**Kick-off memo: eight-rotor crop spraying drone**

Small farms, vineyards and spraying contractors keep asking our dealers for a sprayer that one person can take to the field in a van. We will offer them an electric octocopter from the catalogue, about 120 a year. It is a mid-priced machine: cost counts, but so does a repair that the dealer can do himself.

**What it must do**
- Carry 5 kg (5 L) of water-based spray, and empty the tank in one flight.
- Hover with a full tank for 0.14 h, a little over 8 minutes, on about 2,100 W.
- Cover a strip at least 3 m wide with its spray outlets 1 m above the crop.
- Stay in the air if one motor stops.
- Survive a touchdown at 1 m/s with a full tank.

**What it must fit**
- Our customers' six-cell packs: 22.2 V, 16 Ah, 190 x 76 x 65 mm, 2 kg, with anti-spark plugs. They are changed in the field without tools.
- A van floor 1.35 m wide and 1.1 m long, under a shelf 0.9 m high. One person packs it by hand, without tools, and does so every working day.
- A take-off mat 2 m square.
- At most 12 kg with the battery in and the tank empty, so that one person can lift it.

**Where it works**
- Outdoors, in drizzle, dust and its own spray mist. It gets wiped down, never dipped.
- Filters clog. The user must be able to clear one without emptying the tank.
- Dealers have screwdrivers and keys, but don't solder. A failed motor or its electronics must be replaceable on those terms.

Choice of processes and suppliers is open. Please come back with a layout, the numbers behind it, and an honest list of what still has to be tested.

# The design

**Lift from a fixed battery**

The pack holds 22.2 V x 16 Ah = 355 Wh. Hovering for 0.14 h at 2,100 W takes 294 Wh, or 83% of it, so there is little to waste. I budget 9.2 kg dry and 14.2 kg at take-off. A tally of the pieces comes nearer 15.6 kg, so I size the lift for that: 153 N, or 19 N a rotor.

The ring of rotors is squeezed from both sides. A 559 mm propeller with 45 mm between tips needs a ring 1.58 m across and spans 2.14 m, which is more than the mat. A 381 mm one fits easily, but ideal hover power goes as one over the diameter, so it takes 17% more, and 0.14 h would use 97% of the pack. I choose 445 mm propellers on a ring of about 1.3 m, which span 1.745 m. Their ideal power at 15.6 kg is 8 x 135 = 1,080 W. To hover on 2,100 W, propeller, motor and controller together must reach 52%. That is possible, but not safe to promise.

Each rotor is to give 35 N at full thrust, 280 N in all and 1.8 times the heavier weight. The motor is wound for 320 rpm/V, which gives 0.030 N m/A. The controller's limit of 30 A therefore makes 0.9 N m, or 518 W at 5,500 rpm. Ideal power at 35 N is 335 W, so the propeller must be 65% efficient. That goes on the thrust stand. The motors drive directly: a reducer would add mass and wear for a torque that the motor already has.

Each rotor leans 3 degrees about its arm, to alternate sides. At full thrust that gives 35 N x sin 3° x 0.65 m = 1.2 N m of yaw, on top of the motor's 0.9, and costs almost no lift.

**Eight arms that fold by hand**

Arms that swing sideways don't work here. The pivots are 207 mm apart and each arm runs 428 mm beyond its own, so it would land on its neighbour's root. Arms that come off leave eight loose pieces and eight open plugs in a chemical shed. So the arms fold down, beside the tank. This sets the height of the hub: the pivots stand 511 mm above the ground, and the lowest folded blade clears it by only about 6 mm.

One-piece propellers must first be turned across their arms, to 76 degrees. The two arms that pass the nozzles need 56 and 124. A foam chock pushed into the motor brakes each rotor and shows the angle; on those two arms it has a finger that the blade is turned up to.

At the root, full thrust makes 35 N x 0.396 m = 13.9 N m. The milled knuckle's tail presses on the bracket's floor with about 0.87 kN, 16 mm from the pivot, so thrust never loads the latch. The latch is a hardened steel bar that a spring pushes between the slot's roof and the tail's top. That top slopes by 5 degrees, so the bar takes up all play. Pulling two knobs inward frees the arm. Four disc springs press the cheeks onto nylon washers, for an estimated 3 N m of friction against the arm's 1.6, so that it doesn't drop on a hand.

The arm is a bought carbon tube, 25 x 23 mm. Where it leaves the knuckle it carries 35 N x 353 mm over a section modulus of 435 mm³, or 28 MPa. Three leads run inside it, and over the pivot in one braided sleeve. Folding winds the sleeve a quarter turn round a 16 mm drum, which draws about 19 mm from a bow in the hub.

**A hub that only pushes and pulls**

At each bracket the arm's moment is about 15 N m. A single 3 mm aluminium plate, 34 mm wide there, would see 300 MPa and bend visibly. Two 1.5 mm plates, 40 mm apart between their middles, take it as a pair of 380 N forces. That is 23 MPa at the lower ear's weakest section, beside its drain window. Both plates are laser-cut trusses of 7075. Between them stand 19 posts, four ribs from the tank hooks to the legs, and six slanted braces under the screws of the battery tray and battery socket.

The tank hangs on the centre line, so emptying it hardly shifts the balance fore and aft. The battery lies above, 30 mm aft, to offset the pump in the nose. In a landing the tank's rim sinks 5 mm into four cushions: 5 kg x (1 m/s)² / 5 mm = 1,000 N, or 250 N a hook. Rigid hooks would pass on far more. Four carbon legs, 18 mm across and 31 degrees from upright, carry it to skids 732 mm apart.

If the feet grip, the legs press the lower plate's rear rim together. Alone, I estimate, it would come within 1.3 times of buckling, short of the 1.5 usual in aircraft. So a post ties its middle to the upper rim, which holds it with at least 10 N/mm. Over 102 mm of free rim that adds 2 x 10 x 102 / π² = 207 N to the 1,000 N at most that the rim bears alone: a fifth more, or 1.56 times.

**Spray**

One 110-degree fan covers 2.86 m from 1 m up, just short of the strip. Two, 1,144 mm apart, cover 4.0 m. At the pump's bypass pressure of 3.5 bar, tips of size 015 pass 1.26 L/min together, so 5 L last 4 minutes. Size 01 would give finer drops, but pass only 0.84 L/min and take 6 minutes, which may be the whole flight. The pump is a bought 12 V diaphragm unit rated at 2.5 L/min. A plug valve above the strainer shuts off the tank while the strainer is cleaned. Each half of the boom hangs from a front leg and is steadied by a cord.

**Made 120 at a time**

At this volume injection moulds for large covers and dies for castings would hardly pay. The shell and lid are vacuum formed from ASA, which asks for draft and a trimmed edge. The tank is rotationally moulded in HDPE. Even the arm parts are only 960 a year, so they are milled or turned from aluminium, with inside corners that a cutter can reach. Plates, ribs and braces are cut by laser, and the ribs and braces tapped in their edges. Motors' magnetic parts, bearings, propellers, carbon tubes, pump, valves and avionics are bought.

The bay between the plates is closed below by a polyester film with drains, and at its sides by sponge and foam. Each arm has its own 40 A fuse, so that one short doesn't stop the others.

Assembly starts with the lower plate: ribs, braces, power board, brackets and latches. Then come tank, legs, pump and boom, and the upper plate closes the hub. The arms go on complete, then shell, battery and lid, and the propellers last. Motor, controller and case form one soldered pod with its plugs on. The plug, 15.5 x 8.3 mm, passes the knuckle's 17.6 x 10.6 mm way, so the dealer unscrews the mast, the lid's turn button and the shell, and for the two front and two rear arms the battery tray as well, opens one releasable tie and changes a pod without soldering. A plain tie would have to be cut and renewed. The releasable one is 4.8 mm wide, so the lower plate's webs widen from 11 to 14 mm round its slots.

**Against the memo**

- Payload: 280 N against 153 N lifts it, if the thrust stand confirms 35 N a rotor, but the tank has no margin: by estimate 5.0 L go in before the level climbs the filler, and 5.1 L reach the brim. To be measured on the first moulded tank; if it holds less, it must be made deeper.
- Tank emptied in one flight: 5 L at 1.26 L/min take 4 minutes, which leaves 2 of the cautious 6 in the next item for the way out and back. That the pump gives this much at 3.5 bar is still to be measured.
- Hover of 0.14 h on 2,100 W: missed, by a cautious estimate of 3,100 W and 6 minutes. The true figures are to be tested. Propellers alone would cure that only at 657 mm, too large for the mat. So I ask you: would 6 minutes on 3,100 W do, or may the pack grow as well? With the same energy per kilogram, 0.14 h would take a pack of about 3.1 kg and a larger bay, and bring the dry craft to perhaps 11.7 kg, close to the limit of 12. That bay, its tray and the balance have still to be worked out. At 22.2 V, 3,100 W draw 140 A, more than the 120 A for which the battery's plug and socket are rated, and the heavier craft would draw more still. How hot they get must be tested before either way out is taken. Unless their maker then rates them for that current, a larger pair must replace them, on the customers' packs too.
- 3 m strip: 4.0 m by geometry; to be tested in the rotors' wash.
- One motor out: with the opposite rotor held at 29 N, seven give 196 N against 153 N without spinning the craft. Idling it would leave 138 N, as it turns the same way. Control in that state is to be tested. Holding 153 N takes up to 27 N from a rotor, or about 0.70 N m from a motor rated at 0.6, so how long the windings bear it must be worked out.
- Touchdown: to be tested. If the feet grip, I estimate that the lower plate's rear rim, with its post, bears 1.56 times its load before it buckles. That is only 4% above 1.5, and the cushions' 1,000 N leaves out the tank's own mass. The rim must be recalculated with it, and widened from 13 mm if it falls short.
- Van: met, at 1.18 m wide, 0.96 m long and 0.78 m high, against 1.35, 1.1 and 0.9 m. No tools are needed.
- Mat: met, at 1.745 m against 2 m.
- Mass: 9.2 kg budgeted, perhaps 10.6; both are under 12, but it must be weighed.
- Battery change without tools: met, by a turn button, a hinged lid, two straps and a plug. The 190 x 76 mm pack lifts through a hatch 208 mm across, with an 80 mm slot ahead.
- Filter: met, with the valve shut and the hose pulled from its elbow.
- Pod change: met, with screwdrivers and keys. Nothing is soldered, and the tie round the leads opens at its tab, by fingertip or screwdriver, and is used again.
- Drizzle, dust and mist: to be tested. Cost: not costed; parts and assembly must be priced at 120 a year before release.

The weak spots are of my own choosing. Blades must be set before folding, with only about 2 degrees to spare toward the ground on the two arms by the nozzles. If the foam stops don't hold that daily, the legs must grow; the van's shelf leaves 0.12 m. The pivot's disc springs follow about 0.18 mm of wear; after that an unlatched arm sinks. With daily folding, that interval has to be found by test, and the nylon washers renewed at half of it, before an arm can sink on a hand. How many folds the leads bear round their drum needs a test too.

The model below is drawn for the 16 Ah pack and doesn't have the larger bay. It can't be released until the hover is met or you have agreed to one of the two ways out, the larger bay is drawn if you choose that one, the calculations and pricing above are done, and the other tests above are passed.

design.py (build123d, millimetres) builds the pieces and their assembly, and ends with product, the parts list, where each made piece names the folder of its shop programs. Part 1 of 4:

FILE: design.py
"""Eight-rotor crop sprayer with folding arms, a 5 L tank and a two-nozzle boom."""

import functools
import math

from build123d import *


ARMS = 8
SECTOR = 360 / ARMS
UP, DOWN = (0, 0, 1), (0, 0, -1)
BOTH = (1, -1)
ON_BASE = (Align.CENTER, Align.CENTER, Align.MIN)

# ---------------------------------------------------------------- main sizes

PLATE_T = 2  # small laminate plates
LOWER_T, UPPER_T, LOWER_TOP, HUB_GAP = 1.5, 1.5, 500, 38.5  # hub plates; top of the lower one; room between them
LOWER_Z = LOWER_TOP - LOWER_T
UPPER_Z = LOWER_TOP + HUB_GAP
UPPER_TOP = UPPER_Z + UPPER_T
PIVOT_R, PIVOT_Z = 271, 511  # where an arm folds
DIHEDRAL, TUBE_RISE, MOTOR_X = 8, 9, 396  # the tube's slope, its axis above the pivot, the rotor's place along it
INCLINATION = 3  # each rotor leans about its tube, so that its thrust adds to its yaw torque
FOLD, FOLD_BLADES = 90, [76, 56, 76, 76, 76, 76, 124, 76]  # the fold; the angle to its arm at which each blade passes its neighbours, the nozzles and the ground
BLADE_ANGLES = [87, 90, 93, 90, 91, 58, 87, 100]  # each propeller against its arm
PITCH = {2: 0.4, 2.5: 0.45, 3: 0.5, 4: 0.7, 5: 0.8}  # ISO 261 coarse threads
CLEAR = {2: 2.4, 2.5: 2.9, 3: 3.4, 4: 4.5, 5: 5.5}  # ISO 273 medium clearance holes
FITTING_THREAD, FITTING_PITCH, FITTING_DEPTH = 10, 1, 7  # M10 x 1 ports
HOSE_D, HOSE_BORE = 8, 5


def sin(degrees):
    return math.sin(math.radians(degrees))


def cos(degrees):
    return math.cos(math.radians(degrees))


def tan(degrees):
    return math.tan(math.radians(degrees))


def turned(point, degrees):
    x, y = point
    return x * cos(degrees) - y * sin(degrees), x * sin(degrees) + y * cos(degrees)


def four(x, y):
    return [(sx * x, sy * y) for sx in BOTH for sy in BOTH]


def circle_of(radius, count, start=0):
    return [turned((radius, 0), start + 360 * k / count) for k in range(count)]


def facing(at, way):
    """The place whose z axis points along way."""
    return Plane(at, z_dir=way).location


def outline(*corners):
    """A face through corners (x, y) or (x, y, radius)."""
    with BuildSketch() as sketch:
        Polygon(*[c[:2] for c in corners], align=None)
        for x, y, radius in (c for c in corners if len(c) == 3):
            fillet(sketch.vertices().sort_by_distance((x, y, 0))[0], radius)
    face = sketch.sketch.face()
    return face if face.normal_at().Z > 0 else -face


def mirrored(*corners):
    """Corners on the +x side, followed by their images on the -x side."""
    return [*corners, *[(-c[0], *c[1:]) for c in corners[::-1] if c[0]]]


def about_x(half):
    """Corners on the +y side, followed by their images on the -y side."""
    return [*half, *[(c[0], -c[1], *c[2:]) for c in half[::-1]]]


def spin(*corners, mode=Mode.ADD):
    """Revolves the profile (radius, z) about z."""
    revolve(Plane.XZ * outline(*corners), Axis.Z, mode=mode)


def rod(at, way, d, length, mode=Mode.ADD):
    with Locations(facing(at, way)):
        Cylinder(d / 2, length, align=ON_BASE, mode=mode)


def hole(at, way, d, depth):
    rod(at, way, d, depth, Mode.SUBTRACT)


def block(x0, x1, y0, y1, z0, z1, mode=Mode.ADD):
    with Locations(((x0 + x1) / 2, (y0 + y1) / 2, (z0 + z1) / 2)):
        Box(abs(x1 - x0), abs(y1 - y0), abs(z1 - z0), mode=mode)


def tap_drill_depth(d, depth):
    return depth + 3 * PITCH[d]


def tapped(at, way, d, depth):
    """A blind thread, with the tap drill's hole beyond it."""
    hole(at, way, d, depth)
    hole(at, way, d - PITCH[d], tap_drill_depth(d, depth))


def lead_in(at, way, d, size=0.5):
    """The 45 degree chamfer at the mouth of a bore."""
    with Locations(facing(at, way)):
        Cone(d / 2 + size, d / 2 - 0.1, size + 0.1, align=ON_BASE, mode=Mode.SUBTRACT)


def rounded_plate(size, radius):
    with BuildSketch() as plan:
        RectangleRounded(*size, radius)
    return plan.sketch


def sheet_of(shape, thickness, holes):
    """A flat piece with round holes: {diameter: places}."""
    with BuildPart() as piece:
        extrude(shape, thickness, dir=UP)
        for d, places in holes.items():
            with Locations(*places):
                Cylinder(d / 2, thickness, align=ON_BASE, mode=Mode.SUBTRACT)
    return piece.part


def tube_of(d, bore, length):
    with BuildPart() as tube:
        with BuildSketch():
            Circle(d / 2)
            Circle(bore / 2, mode=Mode.SUBTRACT)
        extrude(amount=length)
    return tube.part


# ---------------------------------------------------------------- standard parts

def socket_screw(d, length, head, key):
    with BuildPart() as screw:
        spin((0, -length), (0.38 * d, -length), (d / 2, 0.12 * d - length), (d / 2, 0), *head, (0, head[-1][1]))
        with BuildSketch(Plane.XY.offset(head[-1][1])):
            RegularPolygon(key / 2, 6, major_radius=False)
        extrude(amount=-0.55 * head[-1][1], mode=Mode.SUBTRACT)
    return screw.part


@functools.cache
def button_screw(d, length):
    """ISO 7380."""
    across, high, key = {2.5: (4.7, 1.4, 1.5), 3: (5.7, 1.65, 2)}[d]
    r = across / 2
    return socket_screw(d, length, [(r, 0), (r, 0.15 * high), (0.8 * r, 0.65 * high), (0.45 * r, high)], key)


@functools.cache
def cap_screw(d, length):
    """ISO 4762."""
    across, key = {2: (3.8, 1.5), 3: (5.5, 2.5)}[d]
    return socket_screw(d, length, [(across / 2, 0), (across / 2, 0.9 * d), (0.46 * across, d)], key)


SUNK_D, WASHER_T = 6.72, 0.5


def make_sunk_screw():
    """ISO 10642 M3x10."""
    with BuildPart() as screw:
        spin((0, -10), (1.2, -10), (1.5, -9.7), (1.5, 1.5 - SUNK_D / 2), (SUNK_D / 2, 0), (0, 0))
        with BuildSketch():
            RegularPolygon(1, 6, major_radius=False)
        extrude(amount=-1.1, mode=Mode.SUBTRACT)
    return screw.part


@functools.cache
def set_screw(length):
    """ISO 4026 M3."""
    with BuildPart() as screw:
        spin((0, -length), (1.15, -length), (1.5, 0.36 - length), (1.5, 0), (0, 0))
        with BuildSketch():
            RegularPolygon(0.75, 6, major_radius=False)
        extrude(amount=-2, mode=Mode.SUBTRACT)
    return screw.part


@functools.cache
def lock_nut(d):
    """ISO 10511."""
    flats, high, total = {3: (5.5, 2.4, 4), 4: (7, 3.2, 5)}[d]
    with BuildPart() as nut:
        with BuildSketch():
            RegularPolygon(flats / 2, 6, major_radius=False)
        extrude(amount=high)
        spin((0, high), (0.47 * flats, high), (0.4 * flats, total), (0, total))
        hole((0, 0, 0), UP, d, total)
    return nut.part


def hex_nut(d, flats, height):
    with BuildPart() as nut:
        with BuildSketch():
            RegularPolygon(flats / 2, 6, major_radius=False)
            Circle(d / 2, mode=Mode.SUBTRACT)
        extrude(amount=height)
    return nut.part


def make_dome_nut():
    """DIN 1587 M5."""
    with BuildPart() as nut:
        with BuildSketch():
            RegularPolygon(4, 6, major_radius=False)
        extrude(amount=4)
        spin((0, 4), (3.8, 4), (3.8, 10, 3.7), (0, 10))
        hole((0, 0, 0), UP, 5, 6)
    return nut.part


DAMPER_H, DAMPER_STUD = 8, 6


def make_damper():
    """Bobbin 8 x 8 with an M3 stud at each end. It can't be held against a lock nut, so it takes plain nuts, run on by hand with thread lock."""
    with BuildPart() as damper:
        rod((0, 0, 0), UP, 8, DAMPER_H)
        rod((0, 0, -DAMPER_STUD), UP, 3, DAMPER_H + 2 * DAMPER_STUD)
    return damper.part


# ---------------------------------------------------------------- folding root (origin on the pivot, x outward)

PIVOT_D, PIVOT_PLAY, PIVOT_L, PIVOT_THREAD = 5, 0.03, 35, 8
BRACKET_W, FORK_W, FORK_FLARE = 30, 20, [(6, 0), (8, 0.9)]
THRUST_D, THRUST_BORE, THRUST_T, THRUST_SINK = 14, 5.3, 1, 0.5  # nylon washers, sunk in the knuckle's flanks
KNUCKLE_W = FORK_W - 2 * (THRUST_T - THRUST_SINK)
DRUM_D = 16  # the knuckle's boss round the pivot, on which the leads wind as the arm folds
# The pivot's nut is tightened against the screw's shoulder, whose length sets two nested pairs of disc springs, 3.9 high when free, to 3.
# They press the cheeks onto the nylon with 1.6 kN (12 MPa): 3 N m of friction against an arm's 1.6
DISC_D, DISC_BORE, DISC_T, DISC_FREE, SEAT_WASHER_T, NUT_WASHER_T = 15, 5.2, 0.7, 1.25, 1, 0.8
DISC_STACK = PIVOT_L - BRACKET_W - 2 * SEAT_WASHER_T
DISC_H = DISC_STACK / 2 - DISC_T
BRACKET_BOTTOM, BRACKET_TOP = LOWER_TOP - PIVOT_Z, UPPER_Z - PIVOT_Z
WAIST_X, WAIST_DEPTH = (-49, -40), 6  # lightening between the screws
BRACKET_SIDE = [(-57, BRACKET_BOTTOM), (WAIST_X[0], BRACKET_BOTTOM), *[(x, BRACKET_BOTTOM + WAIST_DEPTH, 3.2) for x in WAIST_X], (WAIST_X[1], BRACKET_BOTTOM),
                (-4, BRACKET_BOTTOM), (7, -5, 5), (7, 4, 5), (-5, 17.5, 6), (-28, 17.5, 3.2), (-31, BRACKET_TOP),
                (WAIST_X[1], BRACKET_TOP), *[(x, BRACKET_TOP - WAIST_DEPTH, 3.2) for x in WAIST_X[::-1]], (WAIST_X[0], BRACKET_TOP), (-57, BRACKET_TOP)]
BRACKET_WINDOW, BRACKET_WINDOW_SIZE = (-44, 8), (18, 19, 4)  # lightening
FLOOR_RELIEF_X, FLOOR_RELIEF_W = -10.5, 4.2  # the cutter's reliefs beside the stop
BRACKET_SCREWS = [(x, s * 12.5) for x in (-53, -35) for s in BOTH]
BRACKET_THREAD = 7.5
TAIL, TAIL_HALF, THROAT_Z = 19, 6, 3.5  # the knuckle's tail: its length, half its height, and its top at the socket; its flat underside runs on past the pivot as a heel
FLOOR_X, FLOOR_ROUND = (-31, -TAIL_HALF), 3.2  # the spring seat stands on the floor's inner end, and the folded arm's heel lies flat on the outer one
BAR_X, BAR_W, BAR_T, BAR_ROUND, BAR_L, LATCH_TRAVEL = -14, 8, 5.9, 2.9, 30.4, 9
SLOT_H, SLOT_TOP, TAKE_UP = 6.1, 12.1, 2.5  # the bar has this much further to go, as the wedge wears
BAR_Z, SLOT_X = SLOT_TOP - BAR_T / 2, (BAR_X - BAR_W / 2 - LATCH_TRAVEL - 0.1, BAR_X + BAR_W / 2 + TAKE_UP)
WEDGE = 5  # the tail's top rises outward: the spring wedges the bar between it and the slot's roof, and the arm has no play
BAR_NOTCH, BAR_NOTCH_DEPTH, BAR_THREAD = 7, 1.5, 8  # the spring's seat
KNOB_D, KNOB_L, KNOB_STUD, KNOB_RELIEF = 10, 14, 7, 1.5
SEAT_SCREW = (-27, -1)
SEAT_BACK, SEAT_FLOOR_X, SEAT_MOUTH, SEAT_D = -39, -36, -28, 6.5
BUNDLE_D, BUNDLE_Z = 7.5, 18  # an arm's three leads in their braided sleeve, and their height over the pivot in the bracket
GUIDE_W, GUIDE_END, GUIDE_Z = 8.4, -17.5, (12.7, 21)  # the spring seat roofs the latch bar, and leads the bundle between the tail's prongs
SEAT_SIDE = [(SEAT_BACK, 4), (-32, 4, 5.2), (-32, -TAIL_HALF), (-22, -TAIL_HALF), (-22, 4), (SEAT_MOUTH, 4, 2.2), (SEAT_MOUTH, GUIDE_Z[0], 2.2), *[(GUIDE_END, z) for z in GUIDE_Z],
             (-25, GUIDE_Z[1]), (-31, 13.5, 2.2), (SEAT_BACK, 13.5)]
SPRING_D, SPRING_WIRE, SPRING_COILS, SPRING_FREE = 6, 0.6, 11, 26
SPRING_FITTED = BAR_X - BAR_W / 2 + BAR_NOTCH_DEPTH - SEAT_FLOOR_X
SOCKET_D, SOCKET_X, SOCKET_FLOOR, SOCKET_END = 29, 13, 19, 43  # its floor carries the whole arm
TUBE_D, TUBE_BORE, TUBE_L, TUBE_SEAT = 25, 23, 327, 25.1
ROOT_SCREW_X, WALL_SCREW = 33, 2  # M2 screws peg the bonded tube, and end flush with its bore
WAY_SIZE, WAY_ROUND, WAY_Z = (17.6, 10.6), 3.1, 13  # cable way over the pivot, which passes an XT60 plug
WAY_END, WAY_RECESS = SOCKET_X + 3, 0.8  # behind the way the floor is recessed for the grommet's lip
ROOT_DRAIN_X, ROOT_DRAIN_D, ROOT_DRAIN_DEPTH = SOCKET_FLOOR - 0.5, 3, 5.5  # at the tube's lowest point
GROOVE_W, KNUCKLE_ROUND = 10, 3.1  # the tail is forked down to the drum, so that it passes the leads as the arm folds


def wedge_z(x):
    """The tail's top, which touches the outer round of the latch bar."""
    centre = BAR_X + BAR_W / 2 - BAR_ROUND, BAR_Z - BAR_T / 2 + BAR_ROUND
    return centre[1] - BAR_ROUND / cos(WEDGE) + (x - centre[0]) * tan(WEDGE)


KNUCKLE_SIDE = [*[turned(p, -DIHEDRAL) for p in ((0, wedge_z(0)), (-TAIL, wedge_z(-TAIL)), (-TAIL, 3 - TAIL_HALF), (3 - TAIL, -TAIL_HALF))],
                (SOCKET_X, -TAIL_HALF / cos(DIHEDRAL) - SOCKET_X * tan(DIHEDRAL)), (SOCKET_X, 0), (SOCKET_X + 1, THROAT_Z), (SOCKET_X, THROAT_Z + 4.1), (SOCKET_X, THROAT_Z, KNUCKLE_ROUND), (0, THROAT_Z)]


def across(shape, width):
    """Extrudes a side view (x, z) to that width."""
    extrude(Plane.XZ * shape, width / 2, both=True)


def fork_plan():
    """The room between the cheeks, flared at its mouth."""
    return outline(*about_x([(-66, FORK_W / 2), *[(x, FORK_W / 2 + flare) for x, flare in FORK_FLARE], (16, FORK_W / 2 + FORK_FLARE[-1][1])]))


def make_root_bracket():
    with BuildPart() as bracket:
        across(outline(*BRACKET_SIDE), BRACKET_W)
        extrude(Plane.XY.offset(-TAIL_HALF) * fork_plan(), BRACKET_TOP + TAIL_HALF, mode=Mode.SUBTRACT)
        with BuildSketch():
            with Locations((FLOOR_X[0], 0)):
                RectangleRounded(40, FORK_W, FLOOR_ROUND, align=(Align.MAX, Align.CENTER))
            with Locations((FLOOR_X[1], 0)):
                Rectangle(30, FORK_W, align=(Align.MIN, Align.CENTER))
            with Locations(*[(FLOOR_RELIEF_X, s * (FORK_W - FLOOR_RELIEF_W) / 2) for s in BOTH]):
                SlotOverall(20, FLOOR_RELIEF_W, align=(Align.MIN, Align.CENTER))
        extrude(amount=BRACKET_BOTTOM, mode=Mode.SUBTRACT)
        with BuildSketch(Plane.XZ):
            with Locations(BRACKET_WINDOW):
                RectangleRounded(*BRACKET_WINDOW_SIZE)
            with Locations((sum(SLOT_X) / 2, SLOT_TOP - SLOT_H / 2)):
                SlotOverall(SLOT_X[1] - SLOT_X[0], SLOT_H)
            Circle(PIVOT_D / 2)
            with Locations(SEAT_SCREW):
                Circle(CLEAR[3] / 2)
        extrude(amount=BRACKET_W, both=True, mode=Mode.SUBTRACT)
        lead_in((0, BRACKET_W / 2, 0), (0, -1, 0), PIVOT_D, 0.3)
        for x, y in BRACKET_SCREWS:
            tapped((x, y, BRACKET_TOP), DOWN, 3, BRACKET_THREAD)
            tapped((x, y, BRACKET_BOTTOM), UP, 3, BRACKET_THREAD)
    return bracket.part


def way_section(more=0):
    return rounded_plate([size + 2 * more for size in WAY_SIZE], WAY_ROUND + more)


def make_root_knuckle():
    with BuildSketch() as side:
        add(outline(*KNUCKLE_SIDE))
        Circle(DRUM_D / 2)
        fillet([v for v in side.vertices() if abs(math.hypot(v.X, v.Y) - DRUM_D / 2) < 0.01], KNUCKLE_ROUND)
    with BuildPart() as knuckle:
        across(side.sketch, KNUCKLE_W)
        rod((SOCKET_X, 0, TUBE_RISE), (1, 0, 0), SOCKET_D, SOCKET_END - SOCKET_X)
        hole((SOCKET_END, 0, TUBE_RISE), (-1, 0, 0), TUBE_SEAT, SOCKET_END - SOCKET_FLOOR)
        lead_in((SOCKET_END, 0, TUBE_RISE), (-1, 0, 0), TUBE_SEAT)
        extrude(Plane.YZ.offset(SOCKET_X) * Pos(0, WAY_Z) * way_section(), WAY_END - SOCKET_X, mode=Mode.SUBTRACT)
        extrude(Plane.YZ.offset(WAY_END) * Pos(0, WAY_Z) * way_section(WAY_RECESS), SOCKET_FLOOR - WAY_END, mode=Mode.SUBTRACT)
        hole((ROOT_DRAIN_X, 0, TUBE_RISE - SOCKET_D / 2), UP, ROOT_DRAIN_D, ROOT_DRAIN_DEPTH)
        with Locations((ROOT_DRAIN_X, 0, TUBE_RISE - SOCKET_D / 2 + ROOT_DRAIN_DEPTH)):
            Cone(ROOT_DRAIN_D / 2, 0, 0.3 * ROOT_DRAIN_D, align=ON_BASE, mode=Mode.SUBTRACT)
        for s in BOTH:
            hole((0, s * KNUCKLE_W / 2, 0), (0, -s, 0), THRUST_D + 0.1, THRUST_SINK)
        hole((0, KNUCKLE_W / 2, 0), (0, -1, 0), PIVOT_D + PIVOT_PLAY, KNUCKLE_W)
        with BuildSketch(Plane.XZ):
            Rectangle(2 * TAIL, 2 * TAIL, align=(Align.MAX, Align.CENTER))
            Circle(DRUM_D / 2, mode=Mode.SUBTRACT)
        extrude(amount=GROOVE_W / 2, both=True, mode=Mode.SUBTRACT)
        hole((ROOT_SCREW_X, SOCKET_D / 2, TUBE_RISE), (0, -1, 0), WALL_SCREW, SOCKET_D)
    return knuckle.part


def make_grommet():
    """Slit rubber bush that grips the sleeved leads, and locks in the knuckle's cable way by its lip; z = 0 is under its flange."""
    wall = WAY_END - SOCKET_X
    with BuildPart() as grommet:
        extrude(way_section(0.2), wall)
        extrude(way_section(0.9), -1)
        extrude(Plane.XY.offset(wall) * way_section(0.6), 0.8)
        hole((0, 0, -1), UP, BUNDLE_D - 0.5, wall + 2)
        block(-0.1, 0.1, 0, WAY_SIZE[1], -1, wall + 1, Mode.SUBTRACT)
    return grommet.part


def make_disc_spring():
    """DIN 2093, as pressed; its bore lies on z = 0."""
    with BuildPart() as disc:
        spin((DISC_BORE / 2, 0), (DISC_D / 2, DISC_H - DISC_T), (DISC_D / 2, DISC_H), (DISC_BORE / 2, DISC_T))
    return disc.part


def make_pivot_screw():
    """ISO 7379 shoulder screw 5 x 35, M4."""
    with BuildPart() as screw:
        shoulder = PIVOT_D / 2 - 0.01
        spin((0, -PIVOT_L - PIVOT_THREAD), (2, -PIVOT_L - PIVOT_THREAD), (2, -PIVOT_L), (shoulder - 0.1, -PIVOT_L), (shoulder, 0.4 - PIVOT_L), (shoulder, 0), (4.5, 0), (4.5, 3.5), (4, 4), (0, 4))
        with BuildSketch(Plane.XY.offset(4)):
            RegularPolygon(1.25, 6, major_radius=False)
        extrude(amount=-2.5, mode=Mode.SUBTRACT)
    return screw.part


def make_latch_bar():
    with BuildPart() as bar:
        with BuildSketch(Plane.XZ):
            RectangleRounded(BAR_W, BAR_T, BAR_ROUND)
        extrude(amount=BAR_L / 2, both=True)
        block(-BAR_W, BAR_NOTCH_DEPTH - BAR_W / 2, -BAR_NOTCH / 2, BAR_NOTCH / 2, -BAR_T, BAR_T, Mode.SUBTRACT)
        for s in BOTH:
            tapped((0, s * BAR_L / 2, 0), (0, -s, 0), 3, BAR_THREAD)
    return bar.part


KNOB_PROFILE = [(0, -KNOB_STUD), (1.1, -KNOB_STUD), (1.5, 0.4 - KNOB_STUD), (1.5, -KNOB_RELIEF), (1.15, -KNOB_RELIEF), (1.15, 0), (KNOB_D / 2 - 0.5, 0), (KNOB_D / 2, 0.5),
                (KNOB_D / 2, KNOB_L - 0.8), (KNOB_D / 2 - 0.8, KNOB_L), (0, KNOB_L)]


def make_latch_knob():
    with BuildPart() as knob:
        spin(*KNOB_PROFILE)
    return knob.part


def guide_section():
    """The bundle's channel, as (y, z)."""
    with BuildSketch() as channel:
        with Locations((0, BUNDLE_Z - BUNDLE_D / 2)):
            SlotOverall(2 * GUIDE_W, GUIDE_W, rotation=90, align=(Align.MIN, Align.CENTER))
    return channel.sketch


def make_spring_seat():
    with BuildPart() as seat:
        across(outline(*SEAT_SIDE), FORK_W)
        extrude(Plane.YZ.offset(SEAT_BACK) * guide_section(), GUIDE_END - SEAT_BACK, mode=Mode.SUBTRACT)
        hole((SEAT_FLOOR_X, 0, BAR_Z), (1, 0, 0), SEAT_D, -SEAT_FLOOR_X)
        hole((SEAT_SCREW[0], -FORK_W / 2, SEAT_SCREW[1]), (0, 1, 0), 3, FORK_W)
    return seat.part


def make_latch_spring():
    return tube_of(SPRING_D, SPRING_D - 2 * SPRING_WIRE, SPRING_FITTED)


# ---------------------------------------------------------------- arm and motor mount

SLEEVE_L, SLEEVE_DEPTH, SLEEVE_WAY = 47, 30, 21  # built along z from its mouth; its +x lies uppermost
SLEEVE_X = SOCKET_FLOOR + TUBE_L - SLEEVE_DEPTH
SLEEVE_SCREWS = [(7, 90), (7, -90), (16, 0)]  # from the mouth, angle from the top
SADDLE_SCREWS, SLEEVE_VENT, SLEEVE_VENT_D = (34, 43), 42, 3.5
TUBE_HOLES = [(ROOT_SCREW_X - SOCKET_FLOOR, 90), (ROOT_SCREW_X - SOCKET_FLOOR, -90), *[(TUBE_L - SLEEVE_DEPTH + z, a) for z, a in SLEEVE_SCREWS]]
TUBE_HOLE_D = 2.6  # ISO 273 coarse: 0.3 of float a side. The bonding jig clocks both ends, and the glue fills the holes round the screws
MOUNT_T, CASE_H, CASE_WALL = 4, 17, 1.2  # case and motor plate: origin on the rotor's axis, level with the tube's
CASE_BOTTOM = -MOUNT_T - CASE_H
CASE_FLOOR = CASE_BOTTOM + CASE_WALL
SLEEVE_END = SLEEVE_X + SLEEVE_L - MOTOR_X
MOUNT_HALF = [(-51, 18, 1), (-31, 18, 6), (-21.5, 24), (21, 24), (25, 17, 3.2), (32, 17, 3)]
MOUNT_BOSSES, BOSS_D, BOSS_WELL_D, BOSS_WELL, MOUNT_CHAMFER = four(18, 23), 8, 5.8, 1, 0.8
CAVITY_HALF = [(-31, 16, 2.2), (-23, 18.5, 2.2), (-13, 18.5, 3), (-11, 22.5, 2.2), (11, 22.5, 2.2), (13, 18.5, 3), (21.5, 18.5, 2.2), (24, 15.5, 2), (30.5, 15.5, 2.2)]
LEAD_NOTCH, LEAD_NOTCH_Z = 16, -10
BUNG_T, BUNG_SQUEEZE, BUNG_SLOT, BUNG_HOLE = 6, 0.7, 23, 2.3  # rubber that shuts the sleeve's end and the plate's slot
BUNG_LEADS = [(y, 7) for y in (-4.5, 0, 4.5)]
GASKET_T, GASKET_GAP, GASKET_EDGES, GASKET_STOP_D = 0.5, 0.4, (-0.8, 1.2), 6  # the plate bears on four metal stops
SADDLE_SINK = 0.4  # countersunk heads centre the case on the sleeve
POCKET_X, POCKET_L, POCKET_EDGE, POCKET_ROUND, POCKET_STEPS = -41, 17, 16.5, 2.2, [(10, 6.5), (4.8, 10.5)]  # lightening beside the saddle: width and depth
WEB_T, WEB_BOSS_D = 2, 22
ESC_HALF = [(-30, 14.5), (-22, 17.5), (-9, 17.5), (-7, 21.5), (7, 21.5), (9, 17.5), (20.5, 17.5), (23, 14.5), (29.5, 14.5)]
BOARD_T, ESC_BOSS_H, ESC_BOSS_D, ESC_SCREW_Y = 1.6, 2.2, 6, 18.5
ESC_SCREWS = [(0, s * ESC_SCREW_Y) for s in BOTH]
ESC_BOSS = [(-ESC_BOSS_D / 2, CAVITY_HALF[3][1], 2.1), (-ESC_BOSS_D / 2, ESC_SCREW_Y - ESC_BOSS_D / 2, 2.9)]
FLOOR_HALF = [*CAVITY_HALF[:4], *mirrored(*ESC_BOSS), *CAVITY_HALF[4:]]
ESC_Z = CASE_FLOOR + ESC_BOSS_H
ESC_PADS = {"plus": (-21, 2.6), "minus": (-21, -2.6), "signal": (-27.5, -1.5), "phases": [(16.3, y) for y in (-10.2, -0.9, 8.4)]}
PAD_X, PAD_W, PAD_T, PAD_RELIEF = (4, 28), 28, 2.5, 4.5  # squeezed to the bosses' height, and open under the phase leads' joints
PRESSER_X, PRESSER_T, PRESSER_SIZE = 20, 6, (10, 14.4)  # rubber that presses the transistors' end of the board onto the pad
DRAIN_X, DRAIN_D = -28, 2.5
MOTOR_SCREWS = circle_of(15, 4, 45)  # four M3 on a 30 mm circle
PILOT_D, PILOT_H, LIP_D = 19, 2, 12.6


def radial(z, angle, radius):
    """A point on a round piece's skin, and the way in."""
    return (*turned((radius, 0), angle), z), (*turned((-1, 0), angle), 0)


def make_arm_tube():
    with BuildPart() as tube:
        add(tube_of(TUBE_D, TUBE_BORE, TUBE_L))
        for z, angle in TUBE_HOLES:
            hole(*radial(z, angle, TUBE_D / 2), TUBE_HOLE_D, 4)
    return tube.part


SLEEVE_OUTSIDE = [(SOCKET_D / 2 - 0.5, 0), (SOCKET_D / 2, 0.5), (SOCKET_D / 2, SLEEVE_L - 0.5), (SOCKET_D / 2 - 0.5, SLEEVE_L)]
SLEEVE_INSIDE = [(TUBE_SEAT / 2 + 0.5, 0), (TUBE_SEAT / 2, 0.5), (TUBE_SEAT / 2, SLEEVE_DEPTH), (SLEEVE_WAY / 2, SLEEVE_DEPTH), (SLEEVE_WAY / 2, SLEEVE_L)]


def make_sleeve(twist):
    with BuildPart() as sleeve:
        spin(*SLEEVE_OUTSIDE, *SLEEVE_INSIDE[::-1])
        for z, angle in SLEEVE_SCREWS:
            hole(*radial(z, angle, SOCKET_D / 2), WALL_SCREW, SOCKET_D / 2)
        for z in SADDLE_SCREWS:
            hole(*radial(z, 180 + twist, SOCKET_D / 2), 3, SOCKET_D / 2)
        hole(*radial(SLEEVE_VENT, 90 + twist, SOCKET_D / 2), SLEEVE_VENT_D, SOCKET_D)
    return sleeve.part


def mount_outline():
    with BuildSketch() as plan:
        add(outline(*about_x(MOUNT_HALF)))
        with Locations(*MOUNT_BOSSES):
            Circle(BOSS_D / 2)
        fillet([v for v in plan.vertices() if any(abs(math.dist((v.X, v.Y), b) - BOSS_D / 2) < 0.01 for b in MOUNT_BOSSES)
                and abs(v.Y) > 23.99 and abs(v.X) < 18], 2.1)
    return plan.sketch


def saddle_pockets(width):
    with BuildSketch() as pockets:
        with Locations(*[(POCKET_X, s * (POCKET_EDGE - width / 2)) for s in BOTH]):
            RectangleRounded(POCKET_L, width, POCKET_ROUND)
    return pockets.sketch


def make_controller_case():
    with BuildPart() as case:
        extrude(Plane.XY.offset(CASE_BOTTOM) * mount_outline(), CASE_H)
        for z, half in ((ESC_Z, CAVITY_HALF), (CASE_FLOOR, FLOOR_HALF)):
            extrude(Plane.XY.offset(z) * outline(*about_x(half)), CASE_H, mode=Mode.SUBTRACT)
        for x, y in ESC_SCREWS:
            hole((x, y, CASE_BOTTOM), UP, 2.5, CASE_WALL + ESC_BOSS_H)
        hole((SLEEVE_END, 0, 0), (-1, 0, 0), SOCKET_D, 20)
        block(SLEEVE_END - 1, SLEEVE_END + 4, -LEAD_NOTCH / 2, LEAD_NOTCH / 2, LEAD_NOTCH_Z, 0, Mode.SUBTRACT)
        for x, y in MOUNT_BOSSES:
            hole((x, y, CASE_BOTTOM), UP, CLEAR[3], CASE_H)
            hole((x, y, CASE_BOTTOM), UP, BOSS_WELL_D, BOSS_WELL)
        for z in SADDLE_SCREWS:
            hole((SLEEVE_X + z - MOTOR_X, 0, CASE_BOTTOM), UP, CLEAR[3], CASE_H)
            lead_in((SLEEVE_X + z - MOTOR_X, 0, CASE_BOTTOM), UP, CLEAR[3], SADDLE_SINK + (SUNK_D - CLEAR[3]) / 2)
        for width, depth in POCKET_STEPS:
            extrude(Plane.XY.offset(CASE_BOTTOM) * saddle_pockets(width), depth, mode=Mode.SUBTRACT)
        hole((DRAIN_X, 0, CASE_BOTTOM), UP, DRAIN_D, CASE_WALL)
    return case.part


PLATE_FORK = [(-52, SOCKET_D / 2 + 0.3), (SLEEVE_END + 1, SOCKET_D / 2 + 0.3, 2.1), (SLEEVE_END + 1, BUNG_SLOT / 2), (SLEEVE_END + BUNG_T - BUNG_SQUEEZE, BUNG_SLOT / 2, 2.1)]


def make_motor_plate():
    with BuildPart() as plate:
        extrude(mount_outline(), GASKET_GAP - MOUNT_T)
        chamfer(plate.edges().group_by(Axis.Z)[-1], MOUNT_CHAMFER)
        for x, y in MOUNT_BOSSES:
            rod((x, y, 0), DOWN, GASKET_STOP_D, MOUNT_T)
        extrude(outline(*about_x(PLATE_FORK)), -MOUNT_T, mode=Mode.SUBTRACT)
        with BuildSketch(Plane.XY.offset(-WEB_T)):
            add(outline(*about_x(CAVITY_HALF)))
            Circle(WEB_BOSS_D / 2, mode=Mode.SUBTRACT)
        extrude(amount=-MOUNT_T, mode=Mode.SUBTRACT)
        hole((0, 0, 0), DOWN, PILOT_D + 0.1, PILOT_H + 0.2)
        hole((0, 0, 0), DOWN, LIP_D, MOUNT_T)
        for places, d in ((MOTOR_SCREWS, CLEAR[3]), (MOUNT_BOSSES, 3)):
            for x, y in places:
                hole((x, y, 0), DOWN, d, MOUNT_T)
    return plate.part


def make_case_gasket():
    """Runs round the case's rim, from one side of the bung to the other."""
    inner, outer = (offset(outline(*about_x(CAVITY_HALF)), edge) for edge in GASKET_EDGES)
    with BuildSketch() as plan:
        add(outer)
        add(inner, mode=Mode.SUBTRACT)
        with Locations((SLEEVE_END, 0)):
            Rectangle(2 * BUNG_T, BUNG_SLOT, mode=Mode.SUBTRACT)
    return sheet_of(plan.sketch, GASKET_T, {})


def make_lead_bung():
    """Lies flat: its y is the motor's z. Its holes grip the phase leads."""
    half = BUNG_SLOT / 2 + 0.3
    return sheet_of(outline(*mirrored((half, -MOUNT_T - 0.5), (half, half, half - 0.5))), BUNG_T, {BUNG_HOLE: BUNG_LEADS})


def make_speed_controller():
    return sheet_of(outline(*about_x(ESC_HALF)), BOARD_T, {2.7: ESC_SCREWS, 2.5: [ESC_PADS["plus"], ESC_PADS["minus"]], 2.15: ESC_PADS["phases"]})


def make_thermal_pad():
    return sheet_of(Pos(sum(PAD_X) / 2, 0) * rounded_plate((PAD_X[1] - PAD_X[0], PAD_W), 2), PAD_T, {PAD_RELIEF: ESC_PADS["phases"]})


def make_board_presser():
    """Lies flat: its y is the motor's z."""
    with BuildPart() as presser:
        Box(*PRESSER_SIZE, PRESSER_T, align=(Align.CENTER, Align.MAX, Align.MIN))
    return presser.part


# ---------------------------------------------------------------- motor and propeller (origin on the motor plate's top)

BEARING_BORE, BEARING_D, BEARING_W = 6, 15, 5  # 696
BASE_D, BASE_H, BASE_FLOOR, BASE_WALL, BASE_WINDOW = 48, 13, 4, 1.5, 16
BASE_HOLES, BASE_HOLE_D = circle_of(16.5, 4), 12  # lightening
STATOR_D, STATOR_BORE, STATOR_Z, STATOR_H, SLOTS = 49, 18, 24, 12, 12
TOWER_D, TOWER_TOP, BORE_TOP = 19, 41, 39.5
SPACER_L = BORE_TOP + PILOT_H - 2 * BEARING_W
RING_D, RING_BORE, RING_Z, RING_TOP = 58, 56, 15, 45
MAGNETS, MAGNET_BORE, MAGNET_W = 14, 50, 9
BELL_TOP, BELL_SPIGOT, BELL_HUB_D, BELL_BOSS_D = 55, 3, 18, 8.5
BELL_RECESS = [(26.5, 46.7), (21.5, 49.2), (16.5, 51.6)]  # radius and ceiling of each step under the cone
BELL_WINDOWS, BELL_WINDOW_AT, BELL_WINDOW = 5, 18, about_x([(12.5, 5.5, 5), (25, 8, 2.6)])
ADAPTER_D, ADAPTER_H, HUB_D, HUB_H, CAP_D, CAP_H = 22, 13, 26, 6, 24, 9
PROP_Z = BELL_TOP + ADAPTER_H
PROP_SCREWS, PROP_PILOT = circle_of(6, 2), 4  # 4 mm pilot, two M3 at 12 mm
CAP_SEAT, CAP_WELL_D, CAP_DIMPLES = 3.5, 6, circle_of(7, 2, 90)
SHIM_T, CLIP_T, CLIP_GROOVE = 0.5, 0.7, 5  # DIN 6799 5
CLIP_Z = -PILOT_H - SHIM_T - CLIP_T
WAVE_H = 0.8  # a wave washer, 1.5 high when free, preloads both bearings with 15 N
SHOULDER_Z, NECK_D = BORE_TOP + WAVE_H, 5.5  # the bell is pressed down to the shaft's shoulder
SHAFT_END, SHAFT_TOP, SET_SCREW_Z, SHAFT_WAIST, WAIST_W = -4.5, PROP_Z + HUB_H + 3, BELL_TOP + ADAPTER_H / 2, 4.6, 3.2
SHAFT_HOLLOW = 3.2, 36  # drilled between the bearings, where it is hardly bent
PROP_D, PROP_PITCH, FULL_THRUST = 445, 150, 35  # thrust in newtons
# Blade stations: radius, leading and trailing edge from the blade's axis, thickness, rise
BLADE = [(9, 9, -9, 5, 0), (22, 11, -11, 4.6, 0), (40, 17, -18, 4.2, 0.5), (62, 22, -27, 4, 1), (88, 22, -27, 3.6, 1.5), (120, 20, -23, 3, 2),
         (155, 18, -17, 2.4, 3), (190, 16, -10, 1.9, 4), (214, 14, -6, 1.5, 5), (PROP_D / 2, 10, -3, 1.1, 5.5)]

BASE_OUTSIDE = [(PILOT_D / 2 - 0.3, -PILOT_H), (PILOT_D / 2, 0.3 - PILOT_H), (PILOT_D / 2, 0), (BASE_D / 2 - 0.5, 0), (BASE_D / 2, 0.5), (BASE_D / 2, BASE_H),
                (TOWER_D / 2, BASE_H), (TOWER_D / 2, STATOR_Z), (STATOR_BORE / 2 - 0.02, STATOR_Z), (STATOR_BORE / 2 - 0.02, TOWER_TOP - 0.5), (STATOR_BORE / 2 - 0.52, TOWER_TOP)]
BEARING_SEAT = BEARING_D + 0.02  # room for retaining compound
BASE_INSIDE = [(BEARING_SEAT / 2 + 0.3, -PILOT_H), (BEARING_SEAT / 2, 0.3 - PILOT_H), (BEARING_SEAT / 2, BORE_TOP), (LIP_D / 2, BORE_TOP), (LIP_D / 2, TOWER_TOP)]


def make_motor_base():
    with BuildPart() as base:
        spin(*BASE_OUTSIDE, *BASE_INSIDE[::-1])
        with BuildSketch(Plane.XY.offset(BASE_FLOOR)):
            Circle(BASE_D / 2 - BASE_WALL)
            Rectangle(BASE_D + 2, BASE_WINDOW)
            Rectangle(BASE_WINDOW, BASE_D + 2)
            Circle(TOWER_D / 2, mode=Mode.SUBTRACT)
        extrude(amount=BASE_H, mode=Mode.SUBTRACT)
        for places, d in ((MOTOR_SCREWS, 3), (BASE_HOLES, BASE_HOLE_D)):
            for x, y in places:
                hole((x, y, 0), UP, d, BASE_FLOOR)
    return base.part


def make_stator():
    with BuildPart() as stator:
        with BuildSketch(Plane.XY.offset(STATOR_Z)):
            Circle(STATOR_D / 2)
            Circle(STATOR_D / 2 - 1.5, mode=Mode.SUBTRACT)
            with PolarLocations(STATOR_D / 2, SLOTS, 180 / SLOTS):
                Rectangle(5, 2, mode=Mode.SUBTRACT)
            with PolarLocations(17.5, SLOTS):
                Rectangle(12, 3.5)
            Circle(12.5)
            Circle(STATOR_BORE / 2, mode=Mode.SUBTRACT)
        extrude(amount=STATOR_H)
        with BuildSketch(Plane.YZ.offset(13)) as coil:
            with Locations((0, STATOR_Z + STATOR_H / 2)):
                SlotOverall(STATOR_H + 8, 6.6, rotation=90)
        winding = extrude(amount=9.3, mode=Mode.PRIVATE)
        with PolarLocations(0, SLOTS):
            add(winding)
    return stator.part


def make_magnet_ring():
    with BuildPart() as rotor:
        with BuildSketch(Plane.XY.offset(STATOR_Z - 0.5)):
            with PolarLocations(RING_BORE / 2, MAGNETS):
                Rectangle(8, MAGNET_W)
            Circle(RING_D / 2 - 0.5, mode=Mode.INTERSECT)
            Circle(MAGNET_BORE / 2, mode=Mode.SUBTRACT)
        extrude(amount=STATOR_H + 1)
        spin((RING_BORE / 2, RING_Z), (RING_D / 2, RING_Z), (RING_D / 2, RING_TOP), (RING_BORE / 2, RING_TOP))
    return rotor.part


BELL_UNDER = [(BELL_BOSS_D / 2, SHOULDER_Z), (BELL_BOSS_D / 2, RING_TOP - BELL_SPIGOT), (RING_BORE / 2 - 0.32, RING_TOP - BELL_SPIGOT),
              (RING_BORE / 2 - 0.02, RING_TOP - BELL_SPIGOT + 0.3), (RING_BORE / 2 - 0.02, RING_TOP), (RING_D / 2, RING_TOP), (RING_D / 2, 47)]
BELL_OVER = [(RING_D / 2 - 1, 48), (13, BELL_TOP)]
BELL_BORE = NECK_D - 0.02


def make_motor_bell():
    with BuildPart() as bell:
        spin((BELL_BORE / 2, SHOULDER_Z), *BELL_UNDER, *BELL_OVER, (BELL_BORE / 2, BELL_TOP))
        for radius, ceiling in BELL_RECESS:
            spin((BELL_HUB_D / 2, 41), (radius, 41), (radius, ceiling), (BELL_HUB_D / 2, ceiling), mode=Mode.SUBTRACT)
        with BuildSketch(Plane.XY.offset(41)):
            with PolarLocations(0, BELL_WINDOWS, BELL_WINDOW_AT):
                add(outline(*BELL_WINDOW))
        extrude(amount=15, mode=Mode.SUBTRACT)
        for x, y in PROP_SCREWS:
            hole((x, y, BELL_TOP), DOWN, 3, BELL_TOP - 41)
    return bell.part


SHAFT_PROFILE = [(BEARING_BORE / 2 - 0.3, SHAFT_END), (BEARING_BORE / 2, SHAFT_END + 0.3), (BEARING_BORE / 2, CLIP_Z - 0.05), (CLIP_GROOVE / 2, CLIP_Z - 0.05),
                 (CLIP_GROOVE / 2, CLIP_Z + CLIP_T), (BEARING_BORE / 2, CLIP_Z + CLIP_T), (BEARING_BORE / 2, SHOULDER_Z), (NECK_D / 2, SHOULDER_Z),
                 (NECK_D / 2, SET_SCREW_Z - WAIST_W / 2), (SHAFT_WAIST / 2, SET_SCREW_Z - WAIST_W / 2),
                 (SHAFT_WAIST / 2, SET_SCREW_Z + WAIST_W / 2), (NECK_D / 2, SET_SCREW_Z + WAIST_W / 2), (NECK_D / 2, PROP_Z - 0.75), (NECK_D / 2 - 0.25, PROP_Z - 0.5),
                 (PROP_PILOT / 2 - 0.04, PROP_Z - 0.5), (PROP_PILOT / 2 - 0.04, SHAFT_TOP - 0.4), (PROP_PILOT / 2 - 0.44, SHAFT_TOP)]


def make_motor_shaft():
    with BuildPart() as shaft:
        spin((0, SHAFT_END), *SHAFT_PROFILE, (0, SHAFT_TOP))
        hole((0, 0, SHAFT_END), UP, *SHAFT_HOLLOW)
    return shaft.part


SPACER_D, SPACER_BORE = BEARING_D - 0.1, 13.3


def make_bearing_spacer():
    return tube_of(SPACER_D, SPACER_BORE, SPACER_L)


def make_shaft_clip():
    with BuildPart() as clip:
        with BuildSketch():
            Circle(5.5)
            Circle(CLIP_GROOVE / 2, mode=Mode.SUBTRACT)
            with Locations((4, 0)):
                Rectangle(8, 4.1, mode=Mode.SUBTRACT)
        extrude(amount=CLIP_T)
    return clip.part


ADAPTER_OUTSIDE = [(ADAPTER_D / 2 - 0.5, 0), (ADAPTER_D / 2, 0.5), (ADAPTER_D / 2, ADAPTER_H - 0.5), (ADAPTER_D / 2 - 0.5, ADAPTER_H)]
ADAPTER_BORE = NECK_D + 0.1
ADAPTER_HOLES = {CLEAR[3]: PROP_SCREWS, 4.5: circle_of(7.3, 4, 45)}  # the screws', and four for lightness


def make_adapter():
    with BuildPart() as adapter:
        spin((ADAPTER_BORE / 2, 0), *ADAPTER_OUTSIDE, (ADAPTER_BORE / 2, ADAPTER_H))
        for d, places in ADAPTER_HOLES.items():
            for x, y in places:
                hole((x, y, 0), UP, d, ADAPTER_H)
        hole(*radial(ADAPTER_H / 2, 90, ADAPTER_D / 2), 3, ADAPTER_D / 2)
    return adapter.part


CAP_ROUND = 5.5
CAP_BORE = PROP_PILOT + 0.1


def make_cap():
    with BuildPart() as cap:
        spin((CAP_BORE / 2, 0), (CAP_D / 2, 0), (CAP_D / 2, CAP_H, CAP_ROUND), (CAP_BORE / 2, CAP_H))
        for x, y in PROP_SCREWS:
            hole((x, y, 0), UP, CLEAR[3], CAP_H)
        for x, y in PROP_SCREWS + CAP_DIMPLES:
            hole((x, y, CAP_SEAT), UP, CAP_WELL_D, CAP_H)
    return cap.part


def blade_section(radius, lead, trail, thick, rise, hand):
    """A cambered section, set to the helix of the propeller's pitch and eased flat into the hub."""
    chord = lead - trail
    slope = math.atan(PROP_PITCH / (2 * math.pi * max(radius, 55))) * min(1, max(0, radius - 12) / 36)
    camber = 0.04 * chord * min(1, max(0, radius - 12) / 36)

    def point(f, side):
        along = lead - f * chord
        high = 4 * camber * f * (1 - f) + side * (thick / 2 - 0.2) * 2.6 * math.sqrt(f) * (1 - f) + side * 0.2 * f
        return Vector(radius, hand * (along * math.cos(slope) - high * math.sin(slope)), HUB_H / 2 + rise + along * math.sin(slope) + high * math.cos(slope))

    stations = (1, 0.75, 0.5, 0.28, 0.12, 0.03)
    points = [*[point(f, 1) for f in stations], point(0, 0), *[point(f, -1) for f in stations[::-1]]]
    return Wire([Edge.make_spline(points, parameters=list(range(len(points)))), Edge.make_line(points[-1], points[0])])


def make_propeller(hand):
    """hand 1 turns anticlockwise from above, -1 clockwise."""
    blade = Solid.make_loft([blade_section(*station, hand) for station in BLADE])
    with BuildPart() as propeller:
        Cylinder(HUB_D / 2, HUB_H, align=ON_BASE)
        with PolarLocations(0, 2):
            add(blade)
        hole((0, 0, 0), UP, PROP_PILOT, HUB_H)
        for x, y in PROP_SCREWS:
            hole((x, y, 0), UP, 3.2, HUB_H)
    return propeller.part


# Before an arm is folded, a foam chock is squeezed into a side window of its motor's base, and brakes the magnet ring. The blade is set over the chock's outer edge,
# where it has 9 degrees to spare each way; on the two arms that pass the nozzles it is turned up to the finger of a blade stop. In flight they sit on the shell's posts
CHOCK_T, CHOCK_TIP, CHOCK_FACE, CHOCK_TOP, CHOCK_EYE, CHOCK_BACK = 20, TOWER_D / 2 + 1, RING_D / 2 - 1, 26, (35, 16), 42
FINGER_R, FINGER_TOP = (44, 55), PROP_Z + 12
CHOCK_NOSE = [(CHOCK_FACE, CHOCK_TOP), (CHOCK_FACE, RING_Z - 1), (CHOCK_TIP, RING_Z - 1), (CHOCK_TIP, BASE_FLOOR)]  # radius and height on the motor


def chock(*back):
    with BuildSketch() as side:
        add(outline(*CHOCK_NOSE, *back))
        with Locations(CHOCK_EYE):
            Circle(POST_D / 2 - 0.3, mode=Mode.SUBTRACT)
            Rectangle(BAFFLE_SLIT, CHOCK_TOP, align=(Align.CENTER, Align.MAX), mode=Mode.SUBTRACT)
    return sheet_of(side.sketch, CHOCK_T, {})


def make_rotor_chock():
    return chock((CHOCK_BACK, BASE_FLOOR), (CHOCK_BACK, CHOCK_TOP, 3))


def make_blade_stop():
    return chock((CHOCK_BACK, BASE_FLOOR), (FINGER_R[1], CHOCK_TOP, 10), (FINGER_R[1], FINGER_TOP, 3), (FINGER_R[0], FINGER_TOP), (FINGER_R[0], CHOCK_TOP, 10))


# ---------------------------------------------------------------- shell and lid

SHELL_WALL, SHELL_RIM_Z = 1.2, 494  # the rim hangs below the belly cover, so that water drips off it

# Control rings of half a sector, rim to crown. Each has six points (along the arm, across it, z) round the root
# cover, and the distance and height of the flank midway between two arms.
COVER_RINGS = [
    ([(298, 0, 484), (296, 16, 484), (278, 26, 484), (248, 24, 484), (226, 32, 484), (206, 53, 484)], 207, 484),
    ([(296, 0, 524), (294, 15, 524), (277, 24, 524), (247, 22, 524), (222, 29, 524), (203, 52, 524)], 204, 524),
    ([(295, 0, 552), (293, 14, 551), (276, 23, 549), (246, 21, 547), (217, 27, 546), (200, 51, 546)], 201, 546),
    ([(283, 0, 561), (281, 10, 561), (270, 16, 560), (243, 14, 557), (213, 23, 558), (197, 50, 558)], 199, 558),
    ([(255, 0, 560), (254, 5, 560), (250, 9, 559), (234, 11, 558), (209, 21, 564), (194, 48, 567)], 197, 567),
    ([(222, 0, 558), (221, 4, 558), (220, 8, 559), (216, 13, 562), (204, 23, 572), (190, 47, 577)], 194, 577)]
# Rings above the covers: radius over an arm, radius between two arms, z
CROWN_RINGS = [(207, 189, 585), (195, 181, 598), (175, 168, 613), (145, 144, 627)]
NOSE_REACH = [42, 44, 46, 47, 45, 41, 35, 27, 20, 12]  # how far each ring runs forward along the spine
NOSE_FLAT, NOSE_BLEND = 60, 78  # half widths of the spine's ridge and of its foot
DOME_RINGS = [(106, 641, 14), (95, 652, 8), (79, 674, 2), (53, 691, 0), (24, 697, 0), (4, 697, 0)]  # the lid's dome: radius, z, and how far the spine lifts the ring
LIP_RINGS = [*DOME_RINGS[:2], (79, 666, 0)]  # the shell follows the dome up to the hatch, where it stands as a lip
RING_STEPS = 12  # control points a sector
COVER_EDGE = [(231, SHELL_RIM_Z), (241, 527, 5), (304, 542)]  # lower edge of a root cover: radius, z
COVER_CUT = 68  # width over which that edge is trimmed
NOSE_GAPS = [(104, 558), (140, 529)]  # width and top of the two steps of the nose's notch
NOSE_GAP_Y = -214
HATCH_R, HATCH_SLOT, HATCH_SLOT_Y = 104, 80, -170  # battery opening
WELL_R, WELL_Z, WELL_FLOOR_D, WELL_DRAFT, WELL_ROUND = 133, 620, 10, 20, 3.2  # screw wells round the dome
ROOT_WELL_R, ROOT_WELL_Z, ROOT_WELL_DRAFT = 221, 556, 10  # screw wells where the root covers meet the flank
WELLS, ROOT_WELLS = circle_of(WELL_R, 6), circle_of(ROOT_WELL_R, ARMS, SECTOR / 2)
MAST_AT, WHISKER_AT, WHISKER_D = (177, -22), (140, 40), 1.2
MAST_LEAD_AT = (MAST_AT[0], MAST_AT[1] - 7.5)
BUTTON_AT = (0, 140)
# What passes the roof does so in a rubber grommet, whose hole is drilled square to the skin: place and diameter
MAST_HOLE, WHISKER_HOLE, BUTTON_HOLE = ((MAST_AT[0], MAST_AT[1] - 2), 22), (WHISKER_AT, 6), (BUTTON_AT, 14)
ROOF_HOLES, GROMMET_LIP, GROMMET_GRIP = [MAST_HOLE, WHISKER_HOLE, BUTTON_HOLE], 2, 0.4
ROOF_CURVE = 75  # the roof's tightest radius, for which a grommet's groove has room
LID_R, LID_SPINE, LID_BLEND, LID_GAP, LID_WALL = 111, 94, 80, 2, 2
SEAL_T, SEAL_EDGES = 3, (1, 6)  # sponge tape round the hatch, which the lid squeezes to its gap
LID_TAB, LID_TAB_Y = 30, 126
LID_FLANGE_Y, LID_FLANGE_Z, LID_SCREW_X, LID_SCREW_Y = -265, 555, 38, -259


def ring(half):
    """All control points of one ring from those of half a sector."""
    sector = [(r, -t, z) for r, t, z in half[:0:-1]] + half[:-1]
    return [Vector(p).rotate(Axis.Z, SECTOR * (k + 0.5) - 90) for k in range(ARMS) for p in sector]


def round_ring(over_arm, between, z):
    steps = [(k / 6, math.radians(SECTOR / 2 * k / 6)) for k in range(7)]
    radius = lambda f: between + (over_arm - between) * (1 + math.cos(math.pi * f)) / 2
    return ring([(radius(f) * math.cos(a), radius(f) * math.sin(a), z) for f, a in steps])


def on_spine(p):
    """1 on the ridge that runs to the nose, 0 away from it."""
    return (p.Y < 0) * min(1, max(0, (NOSE_BLEND - abs(p.X)) / (NOSE_BLEND - NOSE_FLAT)))


@functools.cache
def control_net(lid):
    half = math.radians(SECTOR / 2)
    rings = [ring(points + [(a * math.cos(half), a * math.sin(half), z)]) for points, a, z in COVER_RINGS]
    rings += [round_ring(*r) for r in CROWN_RINGS]
    spine = [(r[0].Z, r[0].Y - reach) for r, reach in zip(rings, NOSE_REACH)]
    front = lambda z: next(y0 + (y1 - y0) * (z - z0) / (z1 - z0) for (z0, y0), (z1, y1) in zip(spine, spine[1:]) if z <= z1)
    rings = [[Vector(p.X, p.Y + min(0, front(p.Z) + p.X ** 2 / 1500 - p.Y) * on_spine(p) * bool(reach), p.Z) for p in r] for r, reach in zip(rings, NOSE_REACH)]
    rings += [[p + Vector(0, 0, lift * max(0, -p.Y / r) ** 6) for p in round_ring(r, r, z)] for r, z, lift in (DOME_RINGS if lid else LIP_RINGS)]
    return [[a * 2 - b for a, b in zip(rings[0], rings[1])], *rings, [a * 2 - b for a, b in zip(rings[-1], rings[-2])]]


def blend(points, u):
    """Point and tangent of the cubic B-spline over these control points."""
    i = min(int(u), len(points) - 4)
    t = u - i
    weights = ((1 - t) ** 3, 3 * t ** 3 - 6 * t * t + 4, -3 * t ** 3 + 3 * t * t + 3 * t + 1, t ** 3)
    slopes = (-3 * (1 - t) ** 2, 9 * t * t - 12 * t, -9 * t * t + 6 * t + 3, 3 * t * t)
    return [sum((p * (w / 6) for p, w in zip(points[i:i + 4], row)), Vector()) for row in (weights, slopes)]


@functools.cache
def skin(lid, offset):
    """The solid under the shell's or the lid's surface, moved outward by offset."""
    net = control_net(lid)
    last, sections = 2 * (len(net) - 3), []
    for row in (0, 0.5, *range(1, last + 1)):  # closer at the rim, so that the wall stays even there
        spots, rises = zip(*(blend(column, row / 2) for column in zip(*net)))
        spots, rises = ([c[-1], *c, *c[:3]] for c in (spots, rises))
        points, ways = [], []
        for step in range(2 * RING_STEPS * ARMS):
            spot, way = blend(spots, step / 2)
            points.append(spot + way.cross(blend(rises, step / 2)[0]).normalized() * offset)
            ways.append(way / 2)
        if row in (0, last):
            level = spots[0].Z + offset * bool(row)
            points = [Vector(p.X, p.Y, level) for p in points]
        points, ways, count = points + points[:1], ways + ways[:1], 2 * RING_STEPS
        sections.append(Wire([Edge.make_spline(points[k:k + count + 1], [ways[k], ways[k + count]], parameters=list(range(count + 1)), scale=False)
                              for k in range(0, count * ARMS, count)]))
    return Solid.make_loft(sections)


def hollow(outer, inner):
    """The wall between two bodies that stand on the same plane."""
    feet = [body.faces().sort_by(Axis.Z)[0] for body in (outer, inner)]
    sides = [f for body, foot in zip((outer, inner), feet) for f in body.faces() if f != foot]
    return Solid(Shell([*sides, Face(feet[0].outer_wire(), [feet[1].outer_wire()])])).fix()


def wells(wall):
    """The screw wells, seen from outside (0) or from under the wall."""
    cones, deep = [], 24
    for places, z, draft in ((WELLS, WELL_Z, WELL_DRAFT), (ROOT_WELLS, ROOT_WELL_Z, ROOT_WELL_DRAFT)):
        r = WELL_FLOOR_D / 2 + wall * (1 - sin(draft)) / cos(draft)
        cones += [Solid.make_cone(r, r + deep * sin(draft) / cos(draft), deep, Plane((x, y, z + SHELL_WALL - wall))) for x, y in places]
    return cones


def hatch_outline(more=0):
    with BuildSketch() as hatch:
        Circle(HATCH_R + more)
        with Locations((0, HATCH_SLOT_Y / 2)):
            RectangleRounded(HATCH_SLOT + 2 * more, 2 * more - HATCH_SLOT_Y, 12 + more)
    return hatch.sketch


def lid_outline(more=0):
    with BuildSketch() as outline:
        Circle(LID_R + more)
        with Locations((0, (LID_FLANGE_Y - more) / 2)):
            Rectangle(LID_SPINE + 2 * more, more - LID_FLANGE_Y)
        fillet([v for v in outline.vertices() if -LID_R - more < v.Y < -LID_R / 2], LID_BLEND - more)
        with Locations((0, (LID_TAB_Y + more) / 2)):
            RectangleRounded(LID_TAB + 2 * more, LID_TAB_Y + more, 8 + more)
        fillet([v for v in outline.vertices() if abs(abs(v.X) - LID_TAB / 2 - more) < 0.01 and abs(math.hypot(v.X, v.Y) - LID_R - more) < 0.01], 5.5)
    return outline.sketch


@functools.cache
def shell_body(wall):
    """The solid under the shell's outer (0) or inner face."""
    body = skin(False, -wall).cut(*wells(wall)).solid()
    return body.fillet(WELL_ROUND - wall, [e for well in body.faces().filter_by(GeomType.CONE) for e in well.edges().filter_by(GeomType.BSPLINE)])


def cover_notch():
    return outline((COVER_EDGE[0][0], SHELL_RIM_Z - 20), (COVER_EDGE[-1][0], SHELL_RIM_Z - 20), *COVER_EDGE[::-1])


@functools.cache
def on_roof(at):
    """The place on the shell's skin over this point, with z square to it."""
    return facing(*skin(False, 0).find_intersection_points(Axis((*at, DOME_RINGS[-1][1]), DOWN))[0])


def make_shell():
    cover_trim = extrude(Plane.XZ * cover_notch(), COVER_CUT / 2, both=True)
    with BuildPart() as shell:
        add(hollow(shell_body(0), shell_body(SHELL_WALL)))
        with Locations((0, 0, SHELL_RIM_Z - 30)):
            Box(700, 700, 30, align=ON_BASE, mode=Mode.SUBTRACT)
        with PolarLocations(0, ARMS, SECTOR / 2):
            add(cover_trim, mode=Mode.SUBTRACT)
        for width, top in NOSE_GAPS:
            with Locations((0, NOSE_GAP_Y, top)):
                Box(width, 50, 70, align=(Align.CENTER, Align.MAX, Align.MAX), mode=Mode.SUBTRACT)
        with BuildSketch(Plane.XY.offset(ROOT_WELL_Z - 1)):
            add(hatch_outline())
            with Locations(*WELLS, *ROOT_WELLS):
                Circle(CLEAR[3] / 2)
        extrude(amount=120, mode=Mode.SUBTRACT)
        for at, d in ROOF_HOLES:
            with Locations(on_roof(at)):
                Cylinder(d / 2, 10, mode=Mode.SUBTRACT)
    return shell.part


def round_grommet(d, wall, passing):
    """A membrane grommet for the hole d in a wall under z = 0, pierced by what passes it: (place, diameter)."""
    waist, lip = (d + GROMMET_GRIP) / 2, d / 2 + GROMMET_LIP
    with BuildPart() as grommet:
        spin((0, -wall - 1), (lip, -wall - 1), (lip, -wall), (waist, -wall), (waist, 0), (lip, 0), (lip - 1, 1), (0, 1))
        for place, size in passing:
            with Locations(place):
                Cylinder((size - GROMMET_GRIP) / 2, 2 * d, mode=Mode.SUBTRACT)
    return grommet.part


def make_roof_grommet(at, d, *upright):
    place = on_roof(at)
    return round_grommet(d, SHELL_WALL + d ** 2 / (8 * ROOF_CURVE), [(place.inverse() * Pos(*where, place.position.Z), size) for where, size in upright])
